We rent robot-building sets to schools and clubs. Each set needs a drive kit that turns a bare chassis into a two-wheeled robot: geared motors with encoders, wheels, brackets and a driver board. Pupils build it, stall it against walls, strip it and send it back, and the next class does the same. Left and right parts should not be easy to mix up, and spares should be few.

The gearmotor must also fit mounts already in our sets. These need a round 30 mm face with three M3 threads on a 25 mm circle, at 60, 180 and 300 degrees. The shaft lies 5.5 mm off centre at 90 degrees. It is 5 mm thick with a flat 4 mm across, and stands 10 mm out of a 10 x 2.5 mm boss.

Use is indoors, dry, at 5 to 40 °C. The customer supplies chassis, castor, 12 V battery, 5 A fuse and switch. This is a middle-priced product: cost matters, but so do returns. We need 2,000 kits a year.

The maker is a small mechatronics firm. In house or through regular suppliers it has machining, gear cutting, heat treatment, sheet metal, welding, moulding, casting, printing, finishing, board assembly and catalogue parts.

| Need | Target |
|---|---|
| Robot carried | 5 kg |
| Supply | 12 V |
| Reduction | 30:1 |
| Wheel diameter | 100 mm |
| Each wheel, running | 170 rpm at 0.147 N m |
| Each wheel, stalled | 0.72 N m, without damage |
| Position feedback | at least 300 counts per wheel turn |
| 5 V for a host computer | at least 250 mA, continuous |
| Gearmotor behind its mounting face | at most 85 mm |
| Height clear under the drive, motors hung below the chassis plate | at least 30 mm |
| Kit mass | at most 700 g |
| Builds and strip-downs | 50, with hand tools |

---

## What a class does to the drive

At 170 rpm a 100 mm wheel runs at π × 0.1 × 170/60 = 0.89 m/s. It pulls 0.147/0.05 = 2.9 N, or 14 N stalled. If the castor carries nothing, each wheel bears 25 N. Stalls are routine, so 0.72 N m sizes the gears, joints and electronics.

Both sides use identical parts. One gearmotor and one bracket serve left and right, turned end for end.

## Getting 30:1 behind an offset shaft

| Choice | Alternative | Why it loses |
|---|---|---|
| Spur gears on two fixed pins | Planetary set | Its output is coaxial; the face wants it 5.5 mm off centre |
| Four stages, 2.5 × 2 × 2 × 3 | Three, 2.5 × 4 × 3 | At module 0.5 the 4:1 pair needs 12.5 mm between pins. Its wheel, 10.35 mm in radius, must sit within about 3.5 mm of the case axis, and the first pin is 7 mm out: 10.5 mm at most |
| Encoder on the rotor | Encoder on the wheel shaft | The same six-pole magnet would give 12 counts a turn |
| Metal hub in the wheel | D-shaped bore in plastic | 3 × 720/(1.98² × 9) = 61 MPa at the flat's edge; PP yields near 30 |
| Gate driver and four MOSFETs per motor | Small one-chip bridge | With 0.5 ohm inside, it would shed 2.4² × 0.5 = 2.9 W at a stall |

The fourth stage repeats a wheel and pinion already in the set. The first and third gears share pin A; the second runs on pin B between two spacers. The 30-tooth output gear reaches 5.5 + 7.85 = 13.35 mm from the case axis, 0.33 mm short of the wall.

## Torque from battery to tread

The motor is a bought 12 V brushed unit of size 385: 6,500 rpm free, 0.15 A free and 2.5 A stalled, so 4.8 ohms. Its constant is (12 - 0.15 × 4.8)/681 = 16.6 mN m/A. I assume the gears pass 70 %.

| Point | Rotor must give | Motor gives |
|---|---|---|
| Running | 147/(30 × 0.7) = 7 mN m at 5,100 rpm | 7 mN m at about 5,300 rpm |
| Stalled | 720/(30 × 0.7) = 34 mN m | 16.6 × (2.4 - 0.15) = 37 mN m |

With the 0.15 ohm sense resistor in circuit, the stall current is 12/4.95 = 2.4 A. That is cold: 25 K warmer, the winding has 5.3 ohms, passes 2.2 A and gives just 34 mN m. Any hotter, it gives too little, and the drive needs a stronger motor.

At a stall the last mesh carries 720/7.5 = 96 N. I estimate 1,450 MPa of tooth contact there, still to be tested. The steel pinions, middle wheels and output gear are therefore case-hardened; the lightly loaded first wheel stays soft.

Each gear wheel is pressed on a hard, straight knurl with up to 0.08 mm of overlap. A knurl cannot cut a hard skin, so the bores of the hardened wheels are ground through the case into a soft core.

## The shaft that carries the robot

The tyre's middle lies 29 mm in front of the mounting face. The two bronze bushes are 17.1 mm apart between centres, so 25 N on the wheel puts 25 × 30.6/17.1 = 45 N on the rear one and 70 N on the front. The front bush sees 70/(5 × 5) = 2.8 MPa from that weight.

At a stall the 14.4 N of pull at the tread raises the rear load to 52 N, and the gear adds up to 39 N. The 1.98 mm rear journal is then the weakest section: 91 N × 2.15 mm / 0.76 mm³ = 257 MPa. Hardened 420 steel yields far above that. But each turn reverses the stress, and the journal's shoulder has no radius. It needs one, and a fatigue sum, before release.

## Castings that hold the gear centres

The gear case and gear plate are zinc die castings. At 4,000 of each a year, casting pays for the bosses, columns and posts. Only the holes and the faces that locate something are cut. A spigot with 0.03 mm of play centres the case, and the two pins clock it. The M3 threads are blind, so no kit screw reaches a gear.

## Wheel and bracket

The hub's blind bore stops on the shaft's tip. That leaves 1 mm between nose and boss, and 1.1 mm between collar and screw heads on a 2 mm bracket. An M4 x 5 set screw bears on the flat. From flat to collar surface is 7.5 - 1.5 = 6 mm, so it sinks by 1 mm. A 10 mm one would stand 4 mm out, where it can catch hair or a finger.

The bracket hangs the axle 30.5 mm below the chassis plate, with the offset turned down so that the motor sits higher. Its lowest edge is 14.5 mm below the axle, which leaves 35.5 mm to the floor.

| Pieces | Material | Process | What it asks of the shape |
|---|---|---|---|
| Gear case, gear plate | zinc | die cast, then machined | draft; spigot, bush seat and pin holes cut in one set-up |
| Output shaft | stainless steel 420 | turned, knurled, hardened, ground | journals in line |
| Pinion | 16MnCr5 | turned, hobbed, case-hardened | knurled neck |
| Middle wheel, output gear | 11SMnPb30 | hobbed, case-hardened, bore ground | grinding stock in the bore |
| First wheel | 42CrMo4 | hobbed | plain bore |
| Motor pinion, spacer | brass C360 | hobbed; turned | lead-ins |
| Wheel core, encoder cap | PP | injection moulded | draft, even walls |
| Tyre | TPE | moulded over the core | keys in the core |
| Hub | aluminium 6061-T6 | turned, cross tapped | two chuckings |
| Bracket | aluminium 5052-H32 | laser cut, bent, enamelled | one bend, 2 mm inside radius |
| Driver and encoder boards | FR4 | etched, placed, soldered | flat outline |

Motor, bushes, gear pins, encoder magnet, connectors, screws, nuts, board spacers, ties and hex key are bought.

## Counts, current and leads

Two Hall latches beside the six-pole magnet give 12 edges a rotor turn, or 12 × 30 = 360 a wheel turn. One count is 0.87 mm of travel.

The driver board is 70 x 60 mm. It limits each motor to 2.8 A, so a stall passes without tripping. Each sense resistor sheds 2.4² × 0.15 = 0.9 W. The 5 V regulator gives 300 mA. Three diodes ahead of it take about 0.7 W off it.

A reversed battery could burn the board if the customer has fitted no fuse, so a P-channel MOSFET behind the terminal blocks reversed current. At 0.01 ohm and 5.1 A, with both motors stalled, it drops 0.05 V and sheds 5.1² × 0.01 = 0.26 W. The board has still to be tested reversed with no fuse.

Each gearmotor has one six-wire lead, about 90 mm long, with a keyed plug. The encoder board pinches the wires in a 1.0 mm notch, so a pull spares the solder. On the bracket the lead leaves the cap sideways and downwards, so a hook-and-loop tie round the cap holds it up. With two layers of tie underneath, that reaches 25 + 13.75 + 4 = 42.75 mm below the chassis plate; the bracket reaches 45 mm.

## Building it, and stripping it again

1. Press the rear bush and pins into the gear plate.
2. Press the motor pinion on; solder lead and encoder board; press the magnet on; snap the cap on.
3. Screw the plate to the motor. Its 5.4 mm hole passes the 5.04 mm pinion.
4. Press each gear wheel on its pinion and the output gear on its shaft. Stack them with the spacers, and grease them.
5. Press the front bush into the case, lower the case on and drive two long screws.
6. Mould the tyre on its core and press the hub in.

The pupil fits three screws per gearmotor, bolts the brackets and the driver board to the chassis plate, slides the wheels on, tightens the set screws, plugs in and ties up the leads. Two screws open a gearbox for repair. The customer supplies no fixings, so the kit brings twelve M3 x 16 screws with nuts, four 5 mm board spacers and a reusable tie for each lead. Board, spacer and nut take 1.6 + 5 + 2.4 = 9 mm of a screw, which leaves room for a plate up to 6 mm thick and 1 mm to spare. The buyer has yet to give the plate's thickness; a thicker one needs longer screws.

## Check against the brief

| Target | Verdict |
|---|---|
| 5 kg robot | Not shown until the journal's fatigue is worked out; drops to be tested |
| 12 V supply | Met with one motor stalled and one running: 2.4 + 0.6 + 0.3 = 3.3 A; with both stalled, and 300 mA at 5 V, it draws 2 × 2.4 + 0.3 = 5.1 A, over the fuse's 5 A. The current limit must drop to 2.3 A a motor, or the buyer be asked for a larger fuse; either is to be tested |
| 30:1 | Met: 2.5 × 2 × 2 × 3 |
| 100 mm wheel | Met |
| 170 rpm at 0.147 N m | To be tested; about 177 rpm if the gears pass 70 %, 171 with the winding 25 K warmer |
| 0.72 N m stalled, no damage | Not met once the winding is more than 25 K warmer; that needs a stronger motor. To be tested: torque, teeth, pressed joints and the winding, which sheds 2.4² × 4.8 = 28 W, some 8 K a second in 8.5 g of copper. The firmware that must cut the motor isn't in the design yet; its cut-off time has to be worked out |
| 300 counts | Met: 360 |
| 250 mA at 5 V | 300 mA by design; board heat with both motors stalled to be tested |
| 85 mm behind the face | Met: 74.1 mm |
| 30 mm clear | Met: 35.5 mm, with the lead tied up |
| 700 g | To be weighed; estimated 620 g, of which about 20 g is fixings for the chassis |
| 50 builds | To be tested: 4 mm of M3 thread in zinc, the hub's M4 thread, and the plugs, whose rated matings must be looked up |
| Existing mounts | Face, threads and shaft match; the buyer has yet to say if the mount's hole clears the 0.4 mm radius at the boss's foot |
| 5 to 40 °C | Not shown: motor and board heat at 40 °C to be worked out |
| Cost | Not costed |

Weak spots that stay open:

- Backlash at the wheel is an estimated 2.3 degrees, about 2 mm at the tread, and the encoder cannot see it. The buyer must be asked if that will do.
- The zinc under the rear bush is only 0.6 mm thick where the motor's pilot bore runs beneath it. It takes the push when a wheel is forced on, so its strength must be worked out, or the floor thickened.
- PP creeps, so the hub's grip in the wheel may loosen. If an aged wheel slips at 0.72 N m, the core must be moulded round the hub.
- The motor's vents are open to dust; a run on a dusty floor must show if they need gauze.

design.py (build123d, millimetres) builds the pieces and their assembly, and ends with product, the parts list, where each made piece names the folder of its shop programs. Its other words: bodies: what moves as one, the first standing still; joins: how the copies of a body hold; joints: a tree, each at 0 in the pose drawn; couples: gears, screws, belts and cables; cables: drawn only; order: each copy with the way it comes from, and how far; show: about six seconds of the product at work; beside: lies by the product; yearly: how many are made in a year; spec: the ratings, loads, sizes and flows of such a product; drives: what moves each axis; tolerances: datums, sizes and fits that matter, by piece. Part 1 of 2:

FILE: design.py
"""Robot drive kit: two 12 V 30:1 encoder gearmotors, two brackets, two 100 mm wheels and a driver board, laid out as sold."""

import math

from build123d import *


# Wheel: axis Z, z = 0 on the mould line
TYRE_D, TYRE_W, TYRE_CROWN, TYRE_SIDE_FALL, TYRE_EDGE_R = 100, 26, 2.1, 0.8, 1.5
MOULD_LINE_W, MOULD_LINE_H = 0.4, 0.15
GATE_PAD_D, GATE_PAD_AT = 6.5, (0, 43)  # where the sprue is cut off the outer side wall
RIM_D, RIM_WALL, RIM_EDGE_R = 79, 3.8, 0.8
WEB_TOP, WEB_FILLET = 5, 3
BOSS_D, BOSS_TOP, BOSS_DRAFT = 15.6, 15.5, 3
WEB_T, BOSS_FOOT, RIBS, RIB_T, RIB_H = RIM_WALL, -14, 6, 2.2, 9  # the outer face is cored out and ribbed
CORE_DRAFT = 1
ANCHOR_D, ANCHOR_RIB_T = 85, 2  # rib that keys the tyre sideways
ANCHORS, ANCHOR_W, ANCHOR_H = 30, 2.4, 8  # two staggered rows of teeth that drive the tyre
CORE_BORE = 10

# Hub: z = 0 on the shoulder that bears on the wheel's boss
COLLAR_D, COLLAR_L, NOSE_D, NOSE_L, HUB_EDGE = 15, 8, 8, 2, 0.3
HUB_BORE, HUB_MOUTH = 5, 0.5  # H7, for the 5 mm motor shaft
HUB_BORE_DEPTH = 9  # the shaft's tip stops on the floor, which keeps the nose 1 mm off the gear case's boss and the collar 1 mm off the screw heads
SHANK_D, SHANK_L, SHANK_LEAD = CORE_BORE + 0.1, 26, 0.8  # as turned; the knurl's ridges rise 0.1 a side above it
SET_SCREW_D, SET_SCREW_L, SET_SCREW_Z = 4, 5, COLLAR_L / 2  # M4, tapped right through; tightened on the flat, the screw sinks 1 mm into the collar
KEY_AF = 2

# Gear case: origin in the middle of the mounting face, the shaft points to +Z
CASE_D, GEARBOX_L, CASE_EDGE_R = 30, 23, 0.3
PLATE_FLANGE_T = 1.5
CASE_L = GEARBOX_L - PLATE_FLANGE_T
CASE_BORE, CASE_FRONT_T, CASE_FILLET = 28, 4, 0.4
OUTSIDE_DRAFT, INSIDE_DRAFT = 0.5, 1.2
SHAFT_OFFSET = 5.5
OUTPUT = (0, SHAFT_OFFSET)
NECK_D, NECK_H, NECK_HOLE, NECK_LIP = 10, 2.5, 6, 1.6
RECESS_D, RECESS_LAND_D, RECESS_DEPTH = 19, 13, 0.4
HOLE_CIRCLE = 25
MOUNT_ANGLES, MOUNT_THREAD = (60, 180, 300), 3  # M3, 4.65 deep
MOUNT_DEPTHS = (4.65, 5.4)  # of tap and drill; the holes are blind, so that no screw reaches a gear
SPARE_ANGLES, SPARE_THREAD = (0, 150, 330), 2.5
SPARE_DEPTHS = (5, 5.8)  # tap and drill run out behind the front wall, clear of the gears
THREAD_CHAMFER = 0.2
INNER_Z = -6  # face of the pins' bosses behind the front wall
MOUNT_BOSS_W, MOUNT_BOSS_Z = 4.6, -6.1
REGISTER_D, REGISTER_DEPTH = 28.4, 2.2  # H7, bored in one set-up with the bush seat
CASE_SCREW_ANGLES, CASE_SCREW_D, CASE_SCREW_L = (28, 208), 2, 20
POCKET_W, POCKET_DEPTH = 5.2, 2.3
COLUMN_W, COLUMN_HOLE, COLUMN_Z = 5, 2.2, -18
PIN_SOCKET_D, PIN_SOCKET_DEPTH = 2.05, 4.8

# Gear plate, in the gear case's frame
MOTOR_PAD_D, MOTOR_PAD_T = 21, 0.8
MOTOR_Z = -GEARBOX_L - MOTOR_PAD_T
CAST_PLAY = 0.2  # round the posts, which locate nothing
SPIGOT_D, SPIGOT_BORE, SPIGOT_H = REGISTER_D - 0.03, 25.6, 2  # it centres the case, and the pins clock it
DECK_Z = -CASE_L + 0.9
PAD_Z, BUSH_PAD_Z = -20.1, -16.7  # tops of the bosses for the pins and for the bush
POST_D, POST_DRAFT = 3.4, 1  # tapped posts under the case's columns
PIN_BOSS_D, BUSH_BOSS_D, BOSS_TAPER = 4.6, 6.8, 2
PILOT_D, PILOT_DEPTH = 10.05, 2.5  # for the boss of a size 385 motor
PINION_HOLE = 5.4  # the motor goes in and comes out with its pinion on
MOTOR_SCREW_CIRCLE, MOTOR_SCREW_ANGLES = 16, (36, 216)  # size 385 motor face
MOTOR_SCREW_D, MOTOR_SCREW_L, MOTOR_SCREW_HOLE = 2.5, 6, 2.7
MOTOR_SCREW_HEAD, MOTOR_SCREW_KEY = 5.6, 1.5  # ISO 10642, sunk flush under the first wheel

# Gear train, 25/10 x 20/10 x 20/10 x 30/10 = 30: module, teeth, profile shift
MOTOR_PINION = (0.4, 10, 0.3)
FIRST_WHEEL = (0.4, 25, -0.3)
PINION = (0.5, 10, 0.3)
MIDDLE_WHEEL = (0.5, 20, -0.3)
OUTPUT_GEAR = (0.5, 30, -0.3)
PRESSURE_ANGLE, BACKLASH = 20, 0.03
MOTOR_PINION_W, PINION_W, WHEEL_W, OUTPUT_GEAR_W = 3, 4.3, 2.4, 3.5
NECK_L = WHEEL_W + 0.2  # a pinion's neck stands proud of its wheel as the thrust face
OUTPUT_HUB_D, OUTPUT_HUB_FILLET, OUTPUT_GEAR_Z = 7.4, 0.5, MOUNT_BOSS_Z - 0.3 - OUTPUT_GEAR_W  # the hub runs against the front bush
WHEEL_BORE, OUTPUT_GEAR_BORE, RUNNING_BORE = 3.6, 4.2, 2.05
KNURL_PRESS, KNURL_DEPTH = 0.08, 0.2  # hard straight knurls of 0.4 pitch, cut so that no metal rises, in soft bores; drawn as plain bands at their crests
KNURL_LEAD = 0.5  # the ridges rise over this length, so they stop short of the hard skin on a wheel's far face
LEAD_IN, LEAD_ANGLE = 0.3, 30  # at this angle on gears and spacers, whose faces are narrow; elsewhere at 45 degrees
PIN_D, PIN_L, PIN_HOLE = 2.01, 22, 2
PIN_Z = MOTOR_Z  # pressed down to the table that the plate lies on, then shut in between the motor's face and the socket's floor
SPACER_D = 3.5
FRONT_BUSH, REAR_BUSH = (5, 8, 5), (2, 4, 4)  # bore, outside, length
BUSH_PRESS, BUSH_PLAY = 0.02, 0.03  # over their nominal outside and bore as bought; the press closes the bores by 0.013 and leaves 0.037 of running play
END_PLAY, SHAFT_PLAY = 0.1, 0.15  # at each face of a gear, and at each end of the output shaft
COMPOUND_L = PINION_W + NECK_L
SPACER_L = (INNER_Z - PAD_Z - COMPOUND_L) / 2 - 2 * END_PLAY
FIRST_Z = PAD_Z + END_PLAY
SECOND_Z = PAD_Z + SPACER_L + 2 * END_PLAY
THIRD_Z = FIRST_Z + COMPOUND_L + END_PLAY
WHEEL_RISE = NECK_L - WHEEL_W
MOTOR_PINION_Z = FIRST_Z + WHEEL_RISE - (MOTOR_PINION_W - WHEEL_W) / 2
FRONT_BUSH_Z, REAR_BUSH_Z = NECK_H - NECK_LIP - FRONT_BUSH[2], BUSH_PAD_Z - REAR_BUSH[2]

# Output shaft, in the gear case's frame
SHAFT_D, SHAFT_OUT, FLAT_L, FLAT_ACROSS, SHAFT_EDGE = 4.98, 10, 9, 4, 0.3  # 5 mm, 0 to -0.03
SHAFT_TIP_Z = NECK_H + SHAFT_OUT
SHOULDER_Z = FRONT_BUSH_Z - SHAFT_PLAY
OUTPUT_GEAR_L = SHOULDER_Z - OUTPUT_GEAR_Z
TAIL_D, TAIL_Z = 4, BUSH_PAD_Z + SHAFT_PLAY
JOURNAL_D, JOURNAL_Z = REAR_BUSH[0] - 0.02, REAR_BUSH_Z + 2 * SHAFT_PLAY

# Motor, size 385: origin in the middle of its face, the vents on the X axis
MOTOR_CLOCK = 48
CAN_D, CAN_L, CAN_WALL, CAN_EDGE_R = 27.5, 34.6, 1, 1.5
CAN_BOSS_D, CAN_BOSS_H, CAN_COLLAR_D, CAN_THREAD_L, ROTOR_HOLE = 10, 2.2, 3.6, 3, 3
VENT_L, VENT_W, VENT_Z = 12.4, 3.6, -27.6
STOP_ANGLES, STOP_W, STOP_L, STOP_Z = (58, 122, 238, 302), 2.4, 1.6, -2.7
PIP_D, CLOCK_NOTCH_W, CLOCK_NOTCH_L = 1.8, 2.6, 1.5
RING_D, RING_FROM, RING_TO, RING_GAP = 28.5, -4.6, -24.8, 3
FIELD_BORE, FIELD_L, FIELD_ARC = 18.4, 20, 130
ROTOR_D, STACK_L, STACK_Z, SLOTS = 17.6, 15, -22, 5
ROTOR_HUB_D, TOOTH_W, SHOE_T, SLOT_MOUTH = 6, 2.2, 1, 1.6
COIL_RADII, COIL_WIDTHS, COIL_HEAD = (3.4, 6.8), (4.5, 7), 2.8
ROTOR_SHAFT_D, ROTOR_BUSH_L, ROTOR_SLEEVE_D, ROTOR_PLAY = 2, 3, 3.6, 0.1
ROTOR_KNURL_PRESS = 0.02  # the rotor's knurls are drawn as plain bands this much over the shaft; their ridges stand higher and cut into brass and nylon
COMMUTATOR_D, COMMUTATOR_Z, RISER_D, RISER_T, BAR_GAP = 6, -31.6, 8.4, 1, 0.3
BRUSH_W, BRUSH_H, BRUSH_Z = 2.6, 3, -28.4
LEAF_X, LEAF_T, TAB_Y, TAB_W = 6.3, 0.3, -7, 1.4
BELL_L, BELL_SPIGOT, BELL_WALL = 3.2, 1.5, 1.5
BELL_Z = -CAN_L - BELL_L
BELL_NOTCH_W, BELL_NOTCH_DEPTH, BELL_SLIT_W, BELL_SLIT_ANGLES = 3.6, 1, 0.5, (43, 137, 223, 317)
BELL_BUSH_D, POST, ROTOR_WASHER_D, ROTOR_WASHER_T = 5, (2.4, 3), 4, 0.3
CAN_BUSH_Z = CAN_BOSS_H - CAN_WALL - ROTOR_BUSH_L
BELL_BUSH_Z = COMMUTATOR_Z - ROTOR_WASHER_T - ROTOR_PLAY - ROTOR_BUSH_L

# Encoder, in the motor's frame; the lead leaves along +Y
CAP_D, CAP_L, CAP_WALL, CAP_EDGE_R, CAP_DRAFT = 27.5, 12.5, 1.1, 0.6, 0.8
CAP_SLIT_W, CAP_SLIT_L = 1, 4
WINDOW_DRAFT = 3  # on the sides of the slits and of the lead's notch
CAP_LUG_L, CAP_LUG_TAPER = 1.5, 4  # the lug keys the cap in the end bell's notch opposite the lead
SEAT_H, SEAT_WALL, CAP_PLAY = 2.5, 1.5, 0.1  # the end bell's grooved ring under board and cap
BARBS, BARB_ARC, BARB_H, BARB_Z, BARB_RAMP = 4, 18, 0.4, 0.9, 0.45  # they hook 0.3 into that groove
ENCODER_D, ENCODER_T, ENCODER_HOLE, TAB_HOLE = 24.4, 1, 4, 1.7
ENCODER_Z = BELL_Z - SEAT_H
SENSOR_R = 5.5
MAGNET_D, MAGNET_T, MAGNET_HUB_D, MAGNET_L, MAGNET_RISE = 14, 2.5, 5, 4, 2.2
MAGNET_Z = ENCODER_Z - ENCODER_T - MAGNET_RISE
WIRE_D, WIRE_PITCH, WIRE_Y, WIRE_HOLE = 1.1, 1.5, 9.3, 0.7
WIRE_COLOURS = ("#5a1a78", "#1d3fb0", "#3fc04a", "#5a3018", "#c01820", "#151515")  # purple, blue, green, brown, red, black
WIRE_NOTCH_W, WIRE_NOTCH_H = 9.6, SEAT_H + 0.3
WIRE_GRIP = WIRE_D - 0.1  # the board pinches the lead in the ring's notch, so a pull spares the solder
PLUG, PLUG_PITCH = (13.8, 6.9, 4.5), 2  # JST PHR-6, pin 1 purple

SHEET_T, BRACKET_L, BRACKET_DEPTH, FLANGE_H = 2, 77, 45, 26
BEND_R = 2  # the least that 2 mm aluminium takes
BRACKET_CORNER_R, FLANGE_CORNER_R = 25, 1
MOTOR_Y, NECK_CLEARANCE, MOUNT_CLEARANCE = -25, 10.6, 3.4  # before the enamel
CHASSIS_HOLE, CHASSIS_PITCH, CHASSIS_ROWS = 3.5, 64, (8, 19)

# Driver board: underside on z = 0, motor sockets along the +Y edge
BOARD_L, BOARD_W, BOARD_T = 70, 60, 1.6
BOARD_HOLE, BOARD_HOLE_PITCH = 3.5, (61, 51)
CHANNEL_XS, SOCKET_Y = (-19, 19), 20
TERMINAL_AT, TERMINAL_PITCH = (-30, -2.4), 5
HEADER_PITCH, HEADER_XS, HEADER_Y = 2.54, (-12.5, -4.9, 2.7, 10.3), -22.4
JUMPERS_AT, HEADER_BASE_H, HEADER_PIN, HEADER_PIN_H, LINK_H = (28, -7.5), 2.5, 0.64, 8.5, 6.5
LINK_GRIP = 0.04  # the link's spring contacts
TERMINAL, TERMINAL_TOP_W, TERMINAL_RIB_H = (8.8, 10.4, 14.2), 5.2, 9.7
DOVETAIL, DOVETAIL_PITCH, TERMINAL_SLOT_W = (1, 0.5, 7.5), 7, 2.2
TERMINAL_CAGE, TERMINAL_SCREW_D, TERMINAL_PIN_D = (3.6, 3.6, 7), 3.8, 0.9
SOCKET, SOCKET_ROOM, SOCKET_PIN, SOCKET_WING = (13.9, 6, 4.8), (12.4, 4.8, 3.7), 0.5, 1.6  # JST S6B-PH-K
TERMINAL_TAIL, SOCKET_TAIL, HEADER_TAIL = 1.6, 2.1, 1.5  # leads under the board
TERMINAL_HOLE, SOCKET_HOLE, HEADER_HOLE = 1.3, 0.75, 1

# Loose hardware
KEY_LONG, KEY_SHORT, KEY_BEND_R = 104, 18, 3
PAN_HEADS = {2: (4, 1.6), 3: (5.6, 2.4)}  # ISO 7045 head diameter and height
KIT_SCREW_L = 6
CHASSIS_SCREW_L, NUT_AF, NUT_H = 16, 5.5, 2.4  # one M3 screw for brackets and board, through a chassis plate of up to 6 mm
BOARD_SPACER = (3.2, 6, 5)  # bore, outside, length
TIE = (130, 10, 2)  # goes round the encoder cap and its lead

UP = (Align.CENTER, Align.CENTER, Align.MIN)
DOWN = (Align.CENTER, Align.CENTER, Align.MAX)


def polar(radius, angle, centre=(0, 0)):
    return (centre[0] + radius * math.cos(math.radians(angle)), centre[1] + radius * math.sin(math.radians(angle)))


def on_circle(diameter, angles):
    return [polar(diameter / 2, angle) for angle in angles]


def slope(height, angle):
    return height * math.tan(math.radians(angle))


def bearing(start, end):
    return math.degrees(math.atan2(end[1] - start[1], end[0] - start[0]))


def centre_distance(pinion, wheel):
    return pinion[0] * (pinion[1] + wheel[1]) / 2


def tip_diameter(gear):
    module, teeth, shift = gear
    return module * (teeth + 2 + 2 * shift)


def pin_place(radius, neighbour, distance):
    """The point at this radius from the rotor that lies at a distance from its neighbour, clockwise of it."""
    other = math.hypot(*neighbour)
    between = math.degrees(math.acos((radius**2 + other**2 - distance**2) / (2 * radius * other)))
    return polar(radius, bearing((0, 0), neighbour) - between)


PIN_RADIUS = centre_distance(MOTOR_PINION, FIRST_WHEEL)
PIN_A = pin_place(PIN_RADIUS, OUTPUT, centre_distance(PINION, OUTPUT_GEAR))
PIN_B = pin_place(PIN_RADIUS, PIN_A, centre_distance(PINION, MIDDLE_WHEEL))
CASE_SCREWS = on_circle(HOLE_CIRCLE, CASE_SCREW_ANGLES)
MOTOR_SCREWS = on_circle(MOTOR_SCREW_CIRCLE, MOTOR_SCREW_ANGLES)
CAN_HOLES = on_circle(MOTOR_SCREW_CIRCLE, [angle - MOTOR_CLOCK for angle in MOTOR_SCREW_ANGLES])
BRACKET_SCREWS = [(x, MOTOR_Y - y) for x, y in on_circle(HOLE_CIRCLE, MOUNT_ANGLES)]
BRACKET_NECK = (0, MOTOR_Y - SHAFT_OFFSET)
WIRE_XS = [(k - 2.5) * WIRE_PITCH for k in range(len(WIRE_COLOURS))]
TAB_PADS = [(-LEAF_X, TAB_Y), (LEAF_X, -TAB_Y)]
TERMINAL_POLES = [(0, side * TERMINAL_PITCH / 2) for side in (1, -1)]
SOCKET_POLES = [(x / WIRE_PITCH * PLUG_PITCH, 0) for x in WIRE_XS]
JUMPER_POLES = [(u * HEADER_PITCH / 2, v * HEADER_PITCH / 2) for u in (-1, 1) for v in (-1, 1)]
SOCKETS_AT = [(x, SOCKET_Y) for x in CHANNEL_XS]
TAP_DRILLS = {2: 1.6, 2.5: 2.05, 3: 2.5, 4: 3.3}
PITCHES = {2: 0.4, 2.5: 0.45, 3: 0.5, 4: 0.7}


def half_section(*corners):
    """A section to revolve about Z, from corners (radius, z) or (radius, z, fillet)."""
    with BuildSketch() as section:
        Polygon(*[corner[:2] for corner in corners], align=None)
        for corner in corners:
            if len(corner) == 3:
                fillet(section.vertices().sort_by_distance((*corner[:2], 0))[0], corner[2])
    return Plane.XZ * section.sketch


def gear_outline(gear):
    """Involute teeth, the first of them on the X axis."""
    module, teeth, shift = gear
    pressure = math.radians(PRESSURE_ANGLE)
    pitch_r, tip_r = module * teeth / 2, tip_diameter(gear) / 2
    base_r, root_r = pitch_r * math.cos(pressure), tip_r - 2.25 * module
    thickness = module * (math.pi / 2 + 2 * shift * math.tan(pressure)) - BACKLASH

    def half_angle(radius):
        roll = math.acos(min(base_r / radius, 1))
        return math.degrees(thickness / (2 * pitch_r) + math.tan(pressure) - pressure - math.tan(roll) + roll)

    radii = [base_r + (tip_r - base_r) * part for part in (0, 0.15, 0.5, 1)]
    foot, step = half_angle(base_r), 360 / teeth
    with BuildSketch() as outline:
        with BuildLine():
            for middle in (k * step for k in range(teeth)):
                for side in (-1, 1):
                    Line(polar(root_r, middle + side * foot), polar(base_r, middle + side * foot))
                    Spline(*[polar(r, middle + side * half_angle(r)) for r in radii])
                ThreePointArc(*[polar(tip_r, middle + side * half_angle(tip_r)) for side in (-1, 0, 1)])
                ThreePointArc(*[polar(root_r, middle + angle) for angle in (foot, step / 2, step - foot)])
        make_face()
    return outline.sketch


def bore_section(diameter, length, ends=(1,)):
    """A through bore from z = 0, with a lead-in at its bottom (0), its top (1) or both."""
    r, mouth = diameter / 2, diameter / 2 + slope(LEAD_IN, LEAD_ANGLE)
    bottom = [(mouth, 0), (r, LEAD_IN)] if 0 in ends else [(r, 0)]
    top = [(r, length - LEAD_IN), (mouth, length)] if 1 in ends else [(r, length)]
    return half_section((0, 0), *bottom, *top, (0, length))


# ---------------------------------------------------------------- wheel


def make_wheel_core():
    half, bore, boss, rim, web_under = TYRE_W / 2, CORE_BORE / 2, BOSS_D / 2, RIM_D / 2, WEB_TOP - WEB_T
    rim_in, rim_out, rib = rim - RIM_WALL, rim + slope(half, CORE_DRAFT), ANCHOR_RIB_T / 2
    tooth_from, tooth_to = rim - 1, ANCHOR_D / 2 - 0.1
    with BuildPart() as core:
        revolve(half_section(
            (bore, BOSS_TOP - 0.5), (bore + 0.5, BOSS_TOP), (boss, BOSS_TOP, 0.4), (boss + slope(BOSS_TOP - WEB_TOP, BOSS_DRAFT), WEB_TOP, WEB_FILLET),
            (rim_in - slope(half - WEB_TOP, BOSS_DRAFT), WEB_TOP, WEB_FILLET), (rim_in, half, RIM_EDGE_R), (rim, half),
            (rim_out, rib), (ANCHOR_D / 2, rib), (ANCHOR_D / 2, -rib), (rim_out, -rib), (rim, -half), (rim_in + 0.6, -half, RIM_EDGE_R),
            (rim_in + 0.6 - slope(half + web_under, CORE_DRAFT), web_under, 1), (boss + slope(web_under - BOSS_FOOT, CORE_DRAFT), web_under, 1),
            (boss, BOSS_FOOT, 0.4), (bore, BOSS_FOOT)), Axis.Z)
        with BuildSketch(Plane.XY.offset(web_under)):
            with PolarLocations((boss + rim_in) / 2, RIBS):
                Rectangle(rim_in - boss + 2.4, RIB_T)
        extrude(amount=-RIB_H, taper=CORE_DRAFT)
        for side, stagger in ((1, 0), (-1, 180 / ANCHORS)):
            with BuildSketch():
                with PolarLocations((tooth_from + tooth_to) / 2, ANCHORS, stagger):
                    Rectangle(tooth_to - tooth_from, ANCHOR_W)
            extrude(amount=side * ANCHOR_H, taper=CORE_DRAFT)
    return core.part


def make_tyre():
    half, tread, rim, line = TYRE_W / 2, TYRE_D / 2, RIM_D / 2, MOULD_LINE_W / 2
    shoulder, side, inside, crown = tread - TYRE_CROWN, half - TYRE_SIDE_FALL, rim - RIM_WALL / 3, tread - MOULD_LINE_H
    core = make_wheel_core()
    with BuildPart() as tyre:
        revolve(half_section(
            (inside, -half), (rim, -half), (shoulder, -side, TYRE_EDGE_R), (crown, -line), (tread, -line / 2), (tread, line / 2), (crown, line),
            (shoulder, side, TYRE_EDGE_R), (rim, half), (inside, half)), Axis.Z)
        with Locations((*GATE_PAD_AT, -half)):
            Cone(GATE_PAD_D / 2, GATE_PAD_D / 2 + TYRE_SIDE_FALL / 4, 2 * TYRE_SIDE_FALL, align=UP)
        add(core, mode=Mode.SUBTRACT)
    return tyre.part


def make_hub():
    bore, shank, collar, nose, top, e = HUB_BORE / 2, SHANK_D / 2, COLLAR_D / 2, NOSE_D / 2, COLLAR_L + NOSE_L, HUB_EDGE
    with BuildPart() as hub:
        revolve(half_section(
            (0, -SHANK_L), (shank - SHANK_LEAD / 2, -SHANK_L), (shank, SHANK_LEAD - SHANK_L), (shank, 0), (collar - e, 0), (collar, e),
            (collar, COLLAR_L - e), (collar - e, COLLAR_L), (nose, COLLAR_L), (nose, top - e), (nose - e, top), (bore + HUB_MOUTH, top), (bore, top - HUB_MOUTH),
            (bore, top - HUB_BORE_DEPTH), (0, top - HUB_BORE_DEPTH)), Axis.Z)
        with BuildSketch(Plane.YZ):
            with Locations((0, SET_SCREW_Z)):
                Circle(SET_SCREW_D / 2)
        extrude(amount=COLLAR_D, both=True, mode=Mode.SUBTRACT)
    return hub.part


def make_set_screw():
    r = SET_SCREW_D / 2
    with BuildPart() as screw:
        revolve(half_section((0, -SET_SCREW_L), (r - 0.5, -SET_SCREW_L), (r, 0.5 - SET_SCREW_L), (r, -0.4), (r - 0.4, 0), (0, 0)), Axis.Z)
        with BuildSketch():
            RegularPolygon(KEY_AF / 2 + 0.02, 6, major_radius=False)
        extrude(amount=-2.5, mode=Mode.SUBTRACT)
    return screw.part


# ---------------------------------------------------------------- bracket and boards


def make_bracket():
    with BuildPart() as bracket:
        with BuildSketch(Plane.YZ) as section:
            Polygon((0, 0), (0, FLANGE_H), (-SHEET_T, FLANGE_H), (-SHEET_T, SHEET_T), (-BRACKET_DEPTH, SHEET_T), (-BRACKET_DEPTH, 0), align=None)
            fillet(section.vertices().sort_by_distance((-SHEET_T, SHEET_T, 0))[0], BEND_R)
            fillet(section.vertices().sort_by_distance((0, 0, 0))[0], BEND_R + SHEET_T)
        extrude(amount=BRACKET_L / 2, both=True)
        fillet(bracket.edges().filter_by(Axis.Z).group_by(Axis.Y)[0], BRACKET_CORNER_R)
        fillet(bracket.edges().filter_by(Axis.Y).group_by(Axis.Z)[-1], FLANGE_CORNER_R)
        with BuildSketch():
            with Locations(BRACKET_NECK):
                Circle(NECK_CLEARANCE / 2)
            with Locations(*BRACKET_SCREWS):
                Circle(MOUNT_CLEARANCE / 2)
        extrude(amount=SHEET_T, mode=Mode.SUBTRACT)
        with BuildSketch(Plane.XZ):
            with Locations(*[(side * CHASSIS_PITCH / 2, z) for side in (-1, 1) for z in CHASSIS_ROWS]):
                Circle(CHASSIS_HOLE / 2)
        extrude(amount=SHEET_T, mode=Mode.SUBTRACT)
    return bracket.part


def make_driver_board():
    with BuildPart() as board:
        with BuildSketch():
            Rectangle(BOARD_L, BOARD_W)
            with GridLocations(*BOARD_HOLE_PITCH, 2, 2):
                Circle(BOARD_HOLE / 2, mode=Mode.SUBTRACT)
            for places, poles, hole in (([TERMINAL_AT], TERMINAL_POLES, TERMINAL_HOLE), (SOCKETS_AT, SOCKET_POLES, SOCKET_HOLE), ([JUMPERS_AT], JUMPER_POLES, HEADER_HOLE)):
                with Locations(*places), Locations(*poles):
                    Circle(hole / 2, mode=Mode.SUBTRACT)
        extrude(amount=BOARD_T)
    return board.part


def make_terminal_block():
    """The battery's wires enter from -X."""
    (depth, width, height), top, ribs = TERMINAL, TERMINAL_TOP_W / 2, TERMINAL_RIB_H
    with BuildPart() as block:
        with BuildSketch(Plane.XZ):
            Polygon((-depth / 2, 0), (depth / 2, 0), (depth / 2, ribs), (depth / 2 - 1, ribs), (top, height), (-top, height), (-depth / 2, ribs - 1.5), align=None)
        extrude(amount=width / 2, both=True)
        # dovetails by which such blocks are strung together
        with BuildSketch():
            with Locations((0, -width / 2)), GridLocations(DOVETAIL_PITCH, 0, 2, 1):
                Trapezoid(*DOVETAIL[:2], 75, align=(Align.CENTER, Align.MAX))
        extrude(amount=DOVETAIL[2])
        with Locations(*TERMINAL_POLES):
            Box(*TERMINAL_CAGE, align=UP, mode=Mode.SUBTRACT)
            Cylinder(TERMINAL_SCREW_D / 2 + 0.1, height, align=UP, mode=Mode.SUBTRACT)
            with Locations((-depth / 2, 0, 2)):
                Box(depth - TERMINAL_CAGE[0], 3, 3.6, align=UP, mode=Mode.SUBTRACT)
            with Locations((depth / 2, 0, 2.6)):
                Box(3, TERMINAL_SLOT_W, height, align=UP, mode=Mode.SUBTRACT)
    return block.part


def make_terminal_clamp():
    """Cage, slotted screw and solder pin of one pole."""
    head = TERMINAL[2] - 0.8
    with BuildPart() as clamp:
        Box(*TERMINAL_CAGE, align=UP)
        with Locations((0, 0, 2)):
            Box(TERMINAL_CAGE[0], 2.6, 3, align=UP, mode=Mode.SUBTRACT)
        with Locations((0, 0, head)):
            Cylinder(1.5, head - TERMINAL_CAGE[2], align=DOWN)
            Cylinder(TERMINAL_SCREW_D / 2, 2, align=DOWN)
            Box(TERMINAL_SCREW_D, 0.7, 0.8, rotation=(0, 0, 60), align=DOWN, mode=Mode.SUBTRACT)
        Cylinder(TERMINAL_PIN_D / 2, BOARD_T + TERMINAL_TAIL, align=DOWN)
    return clamp.part


def make_motor_socket():
    """The pins stand on the X axis, the mouth opens to +Y."""
    (width, depth, height), back, wall = SOCKET, SOCKET_PIN / 2, (SOCKET[0] - SOCKET_ROOM[0]) / 2
    from_mouth = (Align.CENTER, Align.MAX, Align.CENTER)
    with BuildPart() as socket:
        with Locations((0, back + depth, height / 2)):
            Box(width, depth + SOCKET_WING, height, align=from_mouth)
            Box(*SOCKET_ROOM, align=from_mouth, mode=Mode.SUBTRACT)
        with Locations((0, back, height / 2)):
            Box(SOCKET_ROOM[0], SOCKET_WING, height, align=from_mouth, mode=Mode.SUBTRACT)
            with Locations(*SOCKET_POLES):
                Box(SOCKET_PIN, depth, SOCKET_PIN, mode=Mode.SUBTRACT)
        # keyway and latch slits in the roof
        with Locations((0, back + depth, height)):
            Box(width - 6, 2.8, 2 * wall, align=from_mouth, mode=Mode.SUBTRACT)
            with Locations((0, -1)), GridLocations(width - 3, 0, 2, 1):
                Box(0.7, 2.4, 2 * wall, align=from_mouth, mode=Mode.SUBTRACT)
    return socket.part


def make_socket_pin():
    half, level, foot, reach = SOCKET_PIN / 2, SOCKET[2] / 2, -BOARD_T - SOCKET_TAIL, SOCKET[1] - 1.8
    with BuildPart() as pin:
        with BuildSketch(Plane.YZ):
            Polygon((-half, foot), (half, foot), (half, level - half), (reach, level - half), (reach, level + half), (0, level + half), (-half, level), align=None)
        extrude(amount=half, both=True)
    return pin.part


def make_jumper_base():
    with BuildPart() as base:
        Box(2 * HEADER_PITCH, 2 * HEADER_PITCH, HEADER_BASE_H, align=UP)
        chamfer(base.edges().filter_by(Axis.Z), 0.4)
        with Locations(*JUMPER_POLES):
            Box(HEADER_PIN, HEADER_PIN, HEADER_BASE_H, align=UP, mode=Mode.SUBTRACT)
    return base.part


def make_jumper_pin():
    with BuildPart() as pin:
        with Locations((0, 0, HEADER_PIN_H)):
            Box(HEADER_PIN, HEADER_PIN, HEADER_PIN_H + BOARD_T + HEADER_TAIL, align=DOWN)
    return pin.part


def make_jumper_link():
    with BuildPart() as link:
        Box(HEADER_PITCH - 0.1, 2 * HEADER_PITCH, LINK_H, align=UP)
        with GridLocations(0, HEADER_PITCH, 1, 2):
            Box(HEADER_PIN - LINK_GRIP, HEADER_PIN - LINK_GRIP, LINK_H, align=UP, mode=Mode.SUBTRACT)
        with Locations((0, 0, LINK_H)):
            Box(1.4, 2 * HEADER_PITCH - 1, 1.2, align=DOWN, mode=Mode.SUBTRACT)
    return link.part


def make_encoder_board():
    with BuildPart() as board:
        with BuildSketch():
            Circle(ENCODER_D / 2)
            Circle(ENCODER_HOLE / 2, mode=Mode.SUBTRACT)
            with Locations(*TAB_PADS):
                Circle(TAB_HOLE / 2, mode=Mode.SUBTRACT)
        extrude(amount=ENCODER_T)
    return board.part


# ---------------------------------------------------------------- gearbox


def screw_posts(diameter):
    """The plate's two posts, or the room for them in the case's wall."""
    r, height = diameter / 2, COLUMN_Z + CASE_L
    with BuildPart() as posts:
        with Locations(*[(*place, -CASE_L) for place in CASE_SCREWS]):
            Cone(r, r - slope(height, POST_DRAFT), height, align=UP)
    return posts.part


def round_boss(place, diameter, wall, face, edge=None):
    """A drafted boss from the height of a wall to that of its face, blended into the wall; edge: a radius round the face."""
    r, height = diameter / 2, face - wall
    foot, root, rim = r + 2 * CASE_FILLET, wall - math.copysign(CASE_FILLET, height), (r - slope(abs(height), BOSS_TAPER), face)
    with BuildPart() as boss:
        revolve(Pos(*place) * half_section((0, root), (foot, root), (foot, wall), (r, wall, CASE_FILLET), (*rim, edge) if edge else rim, (0, face)), Axis((*place, 0), (0, 0, 1)))
    return boss.part


def gear_case_casting():
    """The cup as it leaves the die, before any hole."""
    outside, inside = CASE_D / 2, CASE_BORE / 2
    with BuildPart() as cup:
        revolve(half_section(
            (0, 0), (outside - slope(CASE_L, OUTSIDE_DRAFT), 0, CASE_EDGE_R), (outside, -CASE_L), (inside, -CASE_L),
            (inside - slope(CASE_L - CASE_FRONT_T, INSIDE_DRAFT), -CASE_FRONT_T, CASE_FILLET), (0, -CASE_FRONT_T)), Axis.Z)
        # columns round the two long screws
        with BuildSketch(Plane.XY.offset(-CASE_FRONT_T)):
            with PolarLocations(HOLE_CIRCLE / 2 + COLUMN_W / 2, 2, CASE_SCREW_ANGLES[0]):
                SlotCenterToCenter(COLUMN_W, COLUMN_W)
            Circle(inside + 0.6, mode=Mode.INTERSECT)
        extrude(amount=COLUMN_Z + CASE_FRONT_T, taper=INSIDE_DRAFT)
        # bosses behind the mounting holes and for the pins
        with BuildSketch(Plane.XY.offset(-CASE_FRONT_T)):
            with PolarLocations(HOLE_CIRCLE / 2 + MOUNT_BOSS_W / 2, len(MOUNT_ANGLES), MOUNT_ANGLES[0]):
                SlotCenterToCenter(MOUNT_BOSS_W, MOUNT_BOSS_W)
            Circle(inside + 0.6, mode=Mode.INTERSECT)
        extrude(amount=MOUNT_BOSS_Z + CASE_FRONT_T, taper=2 * BOSS_TAPER)
        for place in (PIN_A, PIN_B):
            add(round_boss(place, PIN_BOSS_D, -CASE_FRONT_T, INNER_Z))
        add(screw_posts(POST_D + CAST_PLAY), mode=Mode.SUBTRACT)
        # crescent recess, boss and screw pockets in the face
        with BuildSketch():
            Circle(RECESS_D / 2)
            with Locations(OUTPUT):
                Circle(RECESS_LAND_D / 2, mode=Mode.SUBTRACT)
        extrude(amount=-RECESS_DEPTH, mode=Mode.SUBTRACT)
        add(round_boss(OUTPUT, NECK_D, 0, NECK_H, CASE_EDGE_R))
        with BuildSketch():
            with PolarLocations(HOLE_CIRCLE / 2 + POCKET_W / 2, 2, CASE_SCREW_ANGLES[0]):
                SlotCenterToCenter(POCKET_W, POCKET_W)
        extrude(amount=-POCKET_DEPTH, taper=2 * BOSS_TAPER, mode=Mode.SUBTRACT)
        floors = cup.edges().filter_by_position(Axis.Z, -POCKET_DEPTH - 0.1, -POCKET_DEPTH + 0.1)
        fillet([edge for edge in floors if (edge @ 0.5 - Vector(0, 0, -POCKET_DEPTH)).length < inside + 0.5], CASE_EDGE_R)
    return cup.part


def make_gear_case():
    casting = gear_case_casting()
    seat, lip = FRONT_BUSH[1] / 2, NECK_H - NECK_LIP
    with BuildPart() as case:
        add(casting)
        with Locations(OUTPUT):
            Cylinder(NECK_HOLE / 2, NECK_H, align=UP, mode=Mode.SUBTRACT)
        with Locations((*OUTPUT, lip)):
            Cylinder(seat, lip + CASE_FRONT_T, align=DOWN, mode=Mode.SUBTRACT)
        with Locations((*OUTPUT, -CASE_FRONT_T)):
            Cone(seat + LEAD_IN, seat, LEAD_IN, align=UP, mode=Mode.SUBTRACT)
        with Locations((0, 0, -CASE_L)):
            Cylinder(REGISTER_D / 2, REGISTER_DEPTH, align=UP, mode=Mode.SUBTRACT)
            Cone(REGISTER_D / 2 + LEAD_IN, REGISTER_D / 2, LEAD_IN, align=UP, mode=Mode.SUBTRACT)
        with Locations((*PIN_A, INNER_Z), (*PIN_B, INNER_Z)):
            Cylinder(PIN_SOCKET_D / 2, PIN_SOCKET_DEPTH, align=UP, mode=Mode.SUBTRACT)
            Cone(PIN_SOCKET_D / 2 + LEAD_IN, PIN_SOCKET_D / 2, LEAD_IN, align=UP, mode=Mode.SUBTRACT)
        with Locations(*CASE_SCREWS):
            Cylinder(COLUMN_HOLE / 2, -COLUMN_Z, align=DOWN, mode=Mode.SUBTRACT)
        for thread, angles, (tapped, drilled) in ((MOUNT_THREAD, MOUNT_ANGLES, MOUNT_DEPTHS), (SPARE_THREAD, SPARE_ANGLES, SPARE_DEPTHS)):
            with Locations(*on_circle(HOLE_CIRCLE, angles)):
                Cylinder(thread / 2, tapped, align=DOWN, mode=Mode.SUBTRACT)
                Cylinder(TAP_DRILLS[thread] / 2, drilled, align=DOWN, mode=Mode.SUBTRACT)
                Cone(thread / 2, thread / 2 + THREAD_CHAMFER, THREAD_CHAMFER, align=DOWN, mode=Mode.SUBTRACT)
    return case.part


def gear_plate_casting(stock=0.0):
    """The plate before any hole, with this much stock round its spigot."""
    flange, spigot, inside, pad, top = CASE_D / 2, SPIGOT_D / 2, SPIGOT_BORE / 2, MOTOR_PAD_D / 2, SPIGOT_H - CASE_L
    with BuildPart() as plate:
        revolve(half_section(
            (0, MOTOR_Z), (pad, MOTOR_Z), (pad + 0.2, -GEARBOX_L), (flange - slope(PLATE_FLANGE_T, BOSS_TAPER), -GEARBOX_L, CASE_EDGE_R),
            (flange, -CASE_L), (spigot + 1.2 * stock, -CASE_L), (spigot + stock, top - LEAD_IN - stock), (spigot - LEAD_IN, top),
            (inside + slope(top - DECK_Z, 2 * BOSS_TAPER), top), (inside, DECK_Z, CASE_FILLET), (0, DECK_Z)), Axis.Z)
        add(screw_posts(POST_D))
        for place, diameter, face in ((PIN_A, PIN_BOSS_D, PAD_Z), (PIN_B, PIN_BOSS_D, PAD_Z), (OUTPUT, BUSH_BOSS_D, BUSH_PAD_Z)):
            add(round_boss(place, diameter, DECK_Z, face))
    return plate.part


def make_gear_plate():
    casting = gear_plate_casting()
    with BuildPart() as plate:
        add(casting)
        with BuildSketch(Plane.XY.offset(MOTOR_Z)):
            Circle(PINION_HOLE / 2)
            with Locations(PIN_A, PIN_B):
                Circle(PIN_HOLE / 2)
            with Locations(*MOTOR_SCREWS):
                Circle(MOTOR_SCREW_HOLE / 2)
            with Locations(*CASE_SCREWS):
                Circle(CASE_SCREW_D / 2)
        extrude(amount=BUSH_PAD_Z - MOTOR_Z, mode=Mode.SUBTRACT)
        with Locations(*[(*place, DECK_Z) for place in MOTOR_SCREWS]):
            Cone(0, MOTOR_SCREW_HEAD / 2, MOTOR_SCREW_HEAD / 2, align=DOWN, mode=Mode.SUBTRACT)
        # the seat's floor takes the push when a wheel is put on
        with Locations((*OUTPUT, BUSH_PAD_Z)):
            Cylinder(REAR_BUSH[1] / 2, REAR_BUSH[2], align=DOWN, mode=Mode.SUBTRACT)
        with Locations((0, 0, MOTOR_Z)):
            Cylinder(PILOT_D / 2, PILOT_DEPTH, align=UP, mode=Mode.SUBTRACT)
            Cone(PILOT_D / 2 + LEAD_IN, PILOT_D / 2, LEAD_IN, align=UP, mode=Mode.SUBTRACT)
        for place, diameter, face in ((OUTPUT, REAR_BUSH[1], BUSH_PAD_Z), (PIN_A, PIN_HOLE, PAD_Z), (PIN_B, PIN_HOLE, PAD_Z)):
            with Locations((*place, face)):
                Cone(diameter / 2, diameter / 2 + LEAD_IN, LEAD_IN, align=DOWN, mode=Mode.SUBTRACT)
    return plate.part


def make_output_shaft():
    shaft, knurl, tail, journal, e = SHAFT_D / 2, (OUTPUT_GEAR_BORE + KNURL_PRESS) / 2, TAIL_D / 2, JOURNAL_D / 2, SHAFT_EDGE
    with BuildPart() as output:
        revolve(half_section(
            (0, SHAFT_TIP_Z), (shaft - e, SHAFT_TIP_Z), (shaft, SHAFT_TIP_Z - e), (shaft, SHOULDER_Z), (knurl, SHOULDER_Z), (knurl, OUTPUT_GEAR_Z + KNURL_LEAD),
            (tail, OUTPUT_GEAR_Z), (tail, TAIL_Z), (journal, TAIL_Z), (journal, JOURNAL_Z + e), (journal - e, JOURNAL_Z), (0, JOURNAL_Z)), Axis.Z)
        with Locations((FLAT_ACROSS - shaft, 0, SHAFT_TIP_Z)):
            Box(SHAFT_D, SHAFT_D, FLAT_L, align=(Align.MIN, Align.CENTER, Align.MAX), mode=Mode.SUBTRACT)
    return output.part


def spur_wheel(gear, width, bore):
    with BuildPart() as wheel:
        extrude(gear_outline(gear), amount=width, dir=(0, 0, 1))
        revolve(bore_section(bore, width), Axis.Z, mode=Mode.SUBTRACT)
    return wheel.part


def make_motor_pinion():
    return spur_wheel(MOTOR_PINION, MOTOR_PINION_W, ROTOR_SHAFT_D)


def make_first_wheel():
    return spur_wheel(FIRST_WHEEL, WHEEL_W, WHEEL_BORE)


def make_middle_wheel():
    return spur_wheel(MIDDLE_WHEEL, WHEEL_W, WHEEL_BORE)


def make_output_gear():
    hub = OUTPUT_HUB_D / 2
    with BuildPart() as gear:
        extrude(gear_outline(OUTPUT_GEAR), amount=OUTPUT_GEAR_W, dir=(0, 0, 1))
        revolve(half_section((0, 0), (hub + 1, 0), (hub + 1, OUTPUT_GEAR_W), (hub, OUTPUT_GEAR_W, OUTPUT_HUB_FILLET), (hub, OUTPUT_GEAR_L), (0, OUTPUT_GEAR_L)), Axis.Z)
        revolve(bore_section(OUTPUT_GEAR_BORE, OUTPUT_GEAR_L), Axis.Z, mode=Mode.SUBTRACT)
    return gear.part


def make_pinion():
    """Ten teeth above a knurled neck that takes the wheel; it goes on its pin neck first."""
    neck = (WHEEL_BORE + KNURL_PRESS) / 2
    with BuildPart() as pinion:
        extrude(Plane.XY.offset(NECK_L) * gear_outline(PINION), amount=PINION_W, dir=(0, 0, 1))
        revolve(half_section((0, 0), (neck - KNURL_DEPTH, 0), (neck, KNURL_LEAD), (neck, NECK_L), (0, NECK_L)), Axis.Z)
        revolve(bore_section(RUNNING_BORE, COMPOUND_L, ends=(0,)), Axis.Z, mode=Mode.SUBTRACT)
    return pinion.part

def ring(bore, outside, length, edge=0.0):
    with BuildPart() as tube:
        with BuildSketch():
            Circle(outside / 2)
            Circle(bore / 2, mode=Mode.SUBTRACT)
        extrude(amount=length)
        if edge:
            chamfer(tube.edges().filter_by(GeomType.CIRCLE), edge)
    return tube.part


def make_spacer():
    with BuildPart() as spacer:
        Cylinder(SPACER_D / 2, SPACER_L, align=UP)
        revolve(bore_section(RUNNING_BORE, SPACER_L, ends=(0, 1)), Axis.Z, mode=Mode.SUBTRACT)
    return spacer.part


def make_front_bush():
    return ring(FRONT_BUSH[0] + BUSH_PLAY, FRONT_BUSH[1] + BUSH_PRESS, FRONT_BUSH[2], LEAD_IN)


def make_rear_bush():
    return ring(REAR_BUSH[0] + BUSH_PLAY, REAR_BUSH[1] + BUSH_PRESS, REAR_BUSH[2], LEAD_IN)


def make_gear_pin():
    with BuildPart() as pin:
        Cylinder(PIN_D / 2, PIN_L, align=UP)
        chamfer(pin.edges().filter_by(GeomType.CIRCLE), LEAD_IN)
    return pin.part


def pan_screw(thread, length):
    """ISO 7045, with its cross recess."""
    (head_d, head_h), r = PAN_HEADS[thread], thread / 2
    tip = 0.12 * thread
    with BuildPart() as screw:
        revolve(half_section((0, -length), (r - tip, -length), (r, tip - length), (r, 0), (head_d / 2, 0), (head_d / 2, head_h, 0.52 * head_h), (0, head_h)), Axis.Z)
        for angle in (0, 90):
            with BuildSketch(Plane.XZ.rotated((0, 0, angle))):
                Polygon((-0.3 * r, 0.3 * head_h), (0.3 * r, 0.3 * head_h), (r, head_h), (-r, head_h), align=None)
            extrude(amount=0.22 * r, both=True, mode=Mode.SUBTRACT)
    return screw.part


def make_case_screw():
    return pan_screw(CASE_SCREW_D, CASE_SCREW_L)


def make_plate_screw():
    r, head, tip = MOTOR_SCREW_D / 2, MOTOR_SCREW_HEAD / 2, 0.1 * MOTOR_SCREW_D
    with BuildPart() as screw:
        revolve(half_section((0, -MOTOR_SCREW_L), (r - tip, -MOTOR_SCREW_L), (r, tip - MOTOR_SCREW_L), (r, r - head), (head, 0), (0, 0)), Axis.Z)
        with BuildSketch():
            RegularPolygon(MOTOR_SCREW_KEY / 2, 6, major_radius=False)
        extrude(amount=-1.1, mode=Mode.SUBTRACT)
    return screw.part


def make_mounting_screw():
    return pan_screw(MOUNT_THREAD, KIT_SCREW_L)


def make_chassis_screw():
    return pan_screw(MOUNT_THREAD, CHASSIS_SCREW_L)


def make_chassis_nut():
    with BuildPart() as nut:
        with BuildSketch():
            RegularPolygon(NUT_AF / 2, 6, major_radius=False)
            Circle(MOUNT_THREAD / 2, mode=Mode.SUBTRACT)
        extrude(amount=NUT_H)
    return nut.part


def make_board_spacer():
    return ring(*BOARD_SPACER)


def make_lead_tie():
    with BuildPart() as tie:
        Box(*TIE, align=UP)
    return tie.part


# ---------------------------------------------------------------- motor


def make_motor_can():
    outside, boss, w = CAN_D / 2, CAN_BOSS_D / 2, CAN_WALL
    with BuildPart() as can:
        revolve(half_section(
            (ROTOR_HOLE / 2, CAN_BOSS_H), (boss, CAN_BOSS_H, 0.6), (boss, 0), (outside, 0, CAN_EDGE_R), (outside, -CAN_L), (outside - w, -CAN_L),
            (outside - w, -w, CAN_EDGE_R - w), (boss - w, -w), (boss - w, CAN_BOSS_H - w), (ROTOR_HOLE / 2, CAN_BOSS_H - w)), Axis.Z)
        with Locations(*CAN_HOLES):
            Cylinder(CAN_COLLAR_D / 2, CAN_THREAD_L, align=DOWN)
            Cylinder(MOTOR_SCREW_D / 2, CAN_THREAD_L, align=DOWN, mode=Mode.SUBTRACT)
        with BuildSketch(Plane.YZ):
            with Locations((0, VENT_Z)):
                SlotOverall(VENT_L, VENT_W)
        extrude(amount=CAN_D, both=True, mode=Mode.SUBTRACT)
        # lanced stops for the magnets
        for angle in STOP_ANGLES:
            with Locations(Rot(0, 0, angle) * Pos(outside - w, 0, STOP_Z)):
                Box(2 * w, STOP_W, STOP_L, align=(Align.MAX, Align.CENTER, Align.CENTER))
                Box(2 * w, STOP_W, STOP_L)
            with Locations(Rot(0, 0, angle) * Pos(outside, 0, STOP_Z)):
                Box(2 * w, STOP_W, STOP_L, mode=Mode.SUBTRACT)
        # pip that clocks the flux ring, notches that clock the end bell
        with BuildSketch(Plane.YZ.offset(outside - w / 2)):
            with Locations((0, RING_FROM - PIP_D / 2 + 0.3)):
                Circle(PIP_D / 2)
        extrude(amount=w / 2 + 0.4)
        with Locations((0, 0, -CAN_L)):
            Box(CLOCK_NOTCH_W, 2 * CAN_D, CLOCK_NOTCH_L, align=UP, mode=Mode.SUBTRACT)
    return can.part


def make_flux_ring():
    with BuildPart() as sleeve:
        with BuildSketch(Plane.XY.offset(RING_TO)):
            Circle(RING_D / 2)
            Circle(CAN_D / 2, mode=Mode.SUBTRACT)
            Rectangle(RING_GAP, RING_D, align=(Align.CENTER, Align.MAX), mode=Mode.SUBTRACT)
        extrude(amount=RING_FROM - RING_TO)
        with BuildSketch(Plane.YZ):
            with Locations((0, RING_FROM)):
                SlotOverall(2 * PIP_D, PIP_D + 0.4, rotation=90)
        extrude(amount=RING_D, mode=Mode.SUBTRACT)
    return sleeve.part


def make_field_magnet():
    top, back = STOP_Z - STOP_L / 2, CAN_D / 2 - CAN_WALL
    with BuildPart() as magnet:
        revolve(half_section((FIELD_BORE / 2, top), (back, top), (back, top - FIELD_L), (FIELD_BORE / 2, top - FIELD_L)), Axis.Z, FIELD_ARC)
    return magnet.part


def make_end_bell():
    outside, inside, seat = CAN_D / 2, CAN_D / 2 - CAN_WALL, CAP_D / 2 - CAP_WALL - CAP_PLAY
    front, floor, hub = -CAN_L + BELL_SPIGOT, BELL_Z + BELL_WALL, BELL_BUSH_D / 2
    bush_top, leaf = BELL_BUSH_Z + ROTOR_BUSH_L, make_brush_leaf()
    with BuildPart() as bell:
        revolve(half_section(
            (ROTOR_HOLE / 2, BELL_Z), (seat - SEAT_WALL, BELL_Z), (seat - SEAT_WALL, ENCODER_Z), (seat - BARB_H, ENCODER_Z), (seat, ENCODER_Z + 0.7),
            (seat, BELL_Z - BARB_Z - BARB_RAMP), (seat - BARB_H, BELL_Z - BARB_Z), (seat - BARB_H, BELL_Z),
            (outside, BELL_Z), (outside, -CAN_L), (inside, -CAN_L), (inside, front), (inside - BELL_WALL, front), (inside - BELL_WALL, floor),
            (hub + BELL_WALL, floor), (hub + BELL_WALL, bush_top), (hub, bush_top), (hub, bush_top - ROTOR_BUSH_L), (ROTOR_HOLE / 2, bush_top - ROTOR_BUSH_L)), Axis.Z)
        # posts that hold the brush leaves, and lugs in the can's notches
        with Locations((LEAF_X, TAB_Y, floor), (-LEAF_X, -TAB_Y, floor)):
            Box(*POST, BRUSH_Z + BRUSH_H / 2 - floor, align=UP)
        with Locations((0, 0, -CAN_L)):
            with PolarLocations(inside, 2, 90):
                Box(CAN_WALL, CLOCK_NOTCH_W, CLOCK_NOTCH_L, align=UP)
        # staking notches and slits in the rim, and the lead's way out
        with Locations((0, 0, BELL_Z)):
            with PolarLocations(outside, 2, 90):
                Box(2 * BELL_NOTCH_DEPTH, BELL_NOTCH_W, BELL_L, align=UP, mode=Mode.SUBTRACT)
            with Locations(*[Rot(0, 0, angle) * Pos(outside, 0) for angle in BELL_SLIT_ANGLES]):
                Box(1.4, BELL_SLIT_W, BELL_L, align=UP, mode=Mode.SUBTRACT)
        with Locations((0, 0, ENCODER_Z)):
            Box(WIRE_NOTCH_W, CAN_D, WIRE_GRIP, align=(Align.CENTER, Align.MIN, Align.MIN), mode=Mode.SUBTRACT)
        for angle in (0, 180):
            add(leaf, rotation=(0, 0, angle), mode=Mode.SUBTRACT)
    return bell.part


def make_brush_leaf():
    """Spring arm and solder tab in one strip."""
    top, bottom, end = BRUSH_Z + BRUSH_H / 2, BRUSH_Z - BRUSH_H / 2, ENCODER_Z - ENCODER_T - 1.2
    left, right, tip = TAB_Y - TAB_W / 2, TAB_Y + TAB_W / 2, BRUSH_W
    with BuildPart() as leaf:
        with BuildSketch(Plane.YZ.offset(LEAF_X)):
            Polygon((left, end), (right, end), (right, bottom), (tip, bottom), (tip, top), (left, top), align=None)
        extrude(amount=LEAF_T / 2, both=True)
    return leaf.part


def make_brush():
    with BuildPart() as brush:
        with BuildSketch(Plane.XY.offset(BRUSH_Z)):
            Rectangle(LEAF_X - LEAF_T / 2, BRUSH_W, align=(Align.MIN, Align.CENTER))
            Circle(COMMUTATOR_D / 2, mode=Mode.SUBTRACT)
        extrude(amount=BRUSH_H / 2, both=True)
    return brush.part


def make_can_bush():
    return ring(ROTOR_SHAFT_D + 0.03, CAN_BOSS_D - 2 * CAN_WALL, ROTOR_BUSH_L)


def make_bell_bush():
    return ring(ROTOR_SHAFT_D + 0.03, BELL_BUSH_D, ROTOR_BUSH_L)


def make_rotor_shaft():
    """Knurled at the front for the pinion, and at the rear for the magnet's hub; each is pressed on until the flat ram stops on the shaft's end."""
    r, knurl = ROTOR_SHAFT_D / 2, (ROTOR_SHAFT_D + ROTOR_KNURL_PRESS) / 2
    seat = MOTOR_PINION_Z - MOTOR_Z
    front, rear = seat + MOTOR_PINION_W, MAGNET_Z - MAGNET_L
    with BuildPart() as shaft:
        revolve(half_section(
            (0, front), (r - LEAD_IN, front), (knurl, front - LEAD_IN), (knurl, seat), (r, seat), (r, MAGNET_Z),
            (knurl, MAGNET_Z), (knurl, rear + LEAD_IN), (r - LEAD_IN, rear), (0, rear)), Axis.Z)
    return shaft.part


def make_rotor_core():
    with BuildPart() as core:
        with BuildSketch(Plane.XY.offset(STACK_Z)):
            Circle(ROTOR_D / 2)
            Circle(ROTOR_D / 2 - SHOE_T, mode=Mode.SUBTRACT)
            with PolarLocations(ROTOR_D / 2, SLOTS, 180 / SLOTS):
                Rectangle(4 * SHOE_T, SLOT_MOUTH, mode=Mode.SUBTRACT)
            with PolarLocations(ROTOR_D / 4, SLOTS):
                Rectangle(ROTOR_D / 2 - SHOE_T, TOOTH_W)
            Circle(ROTOR_HUB_D / 2)
            Circle(ROTOR_SHAFT_D / 2, mode=Mode.SUBTRACT)
        extrude(amount=STACK_L)
    return core.part


def make_coil():
    """The winding round one tooth, which points along X."""
    middle = STACK_Z + STACK_L / 2
    with BuildPart() as coil:
        for radius, width in zip(COIL_RADII, COIL_WIDTHS):
            with BuildSketch(Plane.YZ.offset(radius)):
                with Locations((0, middle)):
                    RectangleRounded(width, STACK_L + 2 * COIL_HEAD, 0.42 * width)
        loft()
        with Locations((0, 0, middle)):
            Box(ROTOR_D, TOOTH_W, STACK_L, mode=Mode.SUBTRACT)
    return coil.part


def make_commutator():
    """Five bars with their riser, on a sleeve that reaches the core."""
    r, bars, riser = ROTOR_SHAFT_D / 2, COMMUTATOR_D / 2, STACK_Z - COIL_HEAD
    with BuildPart() as commutator:
        revolve(half_section(
            (r, COMMUTATOR_Z), (bars, COMMUTATOR_Z), (bars, riser - RISER_T), (RISER_D / 2, riser - RISER_T), (RISER_D / 2, riser),
            (ROTOR_SLEEVE_D / 2, riser), (ROTOR_SLEEVE_D / 2, STACK_Z), (r, STACK_Z)), Axis.Z)
        with BuildSketch(Plane.XY.offset(COMMUTATOR_Z)):
            with PolarLocations(bars - 0.6, SLOTS, 180 / SLOTS):
                Rectangle(bars, BAR_GAP, align=(Align.MIN, Align.CENTER))
        extrude(amount=riser - COMMUTATOR_Z, mode=Mode.SUBTRACT)
    return commutator.part


def make_rotor_sleeve():
    return ring(ROTOR_SHAFT_D, ROTOR_SLEEVE_D, CAN_BUSH_Z - ROTOR_PLAY - STACK_Z - STACK_L)


def make_rotor_washer():
    return ring(ROTOR_SHAFT_D, ROTOR_WASHER_D, ROTOR_WASHER_T)


# ---------------------------------------------------------------- encoder, lead and key


def make_encoder_magnet():
    r = ROTOR_SHAFT_D / 2
    with BuildPart() as magnet:
        revolve(half_section(
            (r, -LEAD_IN), (r + LEAD_IN, 0), (MAGNET_D / 2, 0), (MAGNET_D / 2, -MAGNET_T), (MAGNET_HUB_D / 2, -MAGNET_T), (MAGNET_HUB_D / 2, -MAGNET_L), (r, -MAGNET_L)), Axis.Z)
    return magnet.part


def encoder_cap_envelope():
    """The cap's outside as a solid; its open rim lies on z = 0."""
    with BuildPart() as envelope:
        revolve(half_section((0, 0), (CAP_D / 2, 0), (CAP_D / 2 - slope(CAP_L, CAP_DRAFT), CAP_L, CAP_EDGE_R), (0, CAP_L)), Axis.Z)
    return envelope.part


def encoder_cap_windows():
    """The lead's notch and the pair of slits, as drafted prisms that stand on the rim."""
    with BuildPart() as notch:
        with BuildSketch(Plane.XZ):
            Trapezoid(WIRE_NOTCH_W + 2 * slope(WIRE_NOTCH_H, WINDOW_DRAFT), WIRE_NOTCH_H, 90 - WINDOW_DRAFT, align=(Align.CENTER, Align.MIN))
        extrude(amount=-CAP_D)
    with BuildPart() as slits:
        with BuildSketch(Plane.YZ):
            Trapezoid(CAP_SLIT_W + slope(CAP_SLIT_L, WINDOW_DRAFT), CAP_SLIT_L, 90 - WINDOW_DRAFT, align=(Align.CENTER, Align.MIN))
        extrude(amount=CAP_D, both=True)
    return [notch.part, slits.part]


def make_encoder_cap():
    envelope, windows, inside, roof = encoder_cap_envelope(), encoder_cap_windows(), CAP_D / 2 - CAP_WALL, CAP_L - CAP_WALL
    with BuildPart() as cap:
        add(envelope)
        revolve(half_section((0, 0), (inside, 0), (inside - slope(roof, CAP_DRAFT), roof, 0.4), (0, roof)), Axis.Z, mode=Mode.SUBTRACT)
        # barbs: 30 degrees on the way on, 42 on the way off
        barb = half_section((inside + 0.2, 0), (inside, 0), (inside - BARB_H, BARB_Z - 0.2), (inside - BARB_H, BARB_Z), (inside, BARB_Z + BARB_RAMP), (inside + 0.2, BARB_Z + BARB_RAMP))
        for k in range(BARBS):
            revolve(Rot(0, 0, (k + 0.5) * 360 / BARBS - BARB_ARC / 2) * barb, Axis.Z, BARB_ARC)
        # key lug
        with BuildSketch():
            Circle(CAP_D / 2)
            with Locations((0, BELL_NOTCH_DEPTH - CAP_PLAY / 2 - CAP_D / 2)):
                Rectangle(BELL_NOTCH_W - 2 * CAP_PLAY, CAP_WALL, align=(Align.CENTER, Align.MAX), mode=Mode.INTERSECT)
        extrude(amount=-CAP_LUG_L, taper=CAP_LUG_TAPER)
        add(windows, mode=Mode.SUBTRACT)
    return cap.part
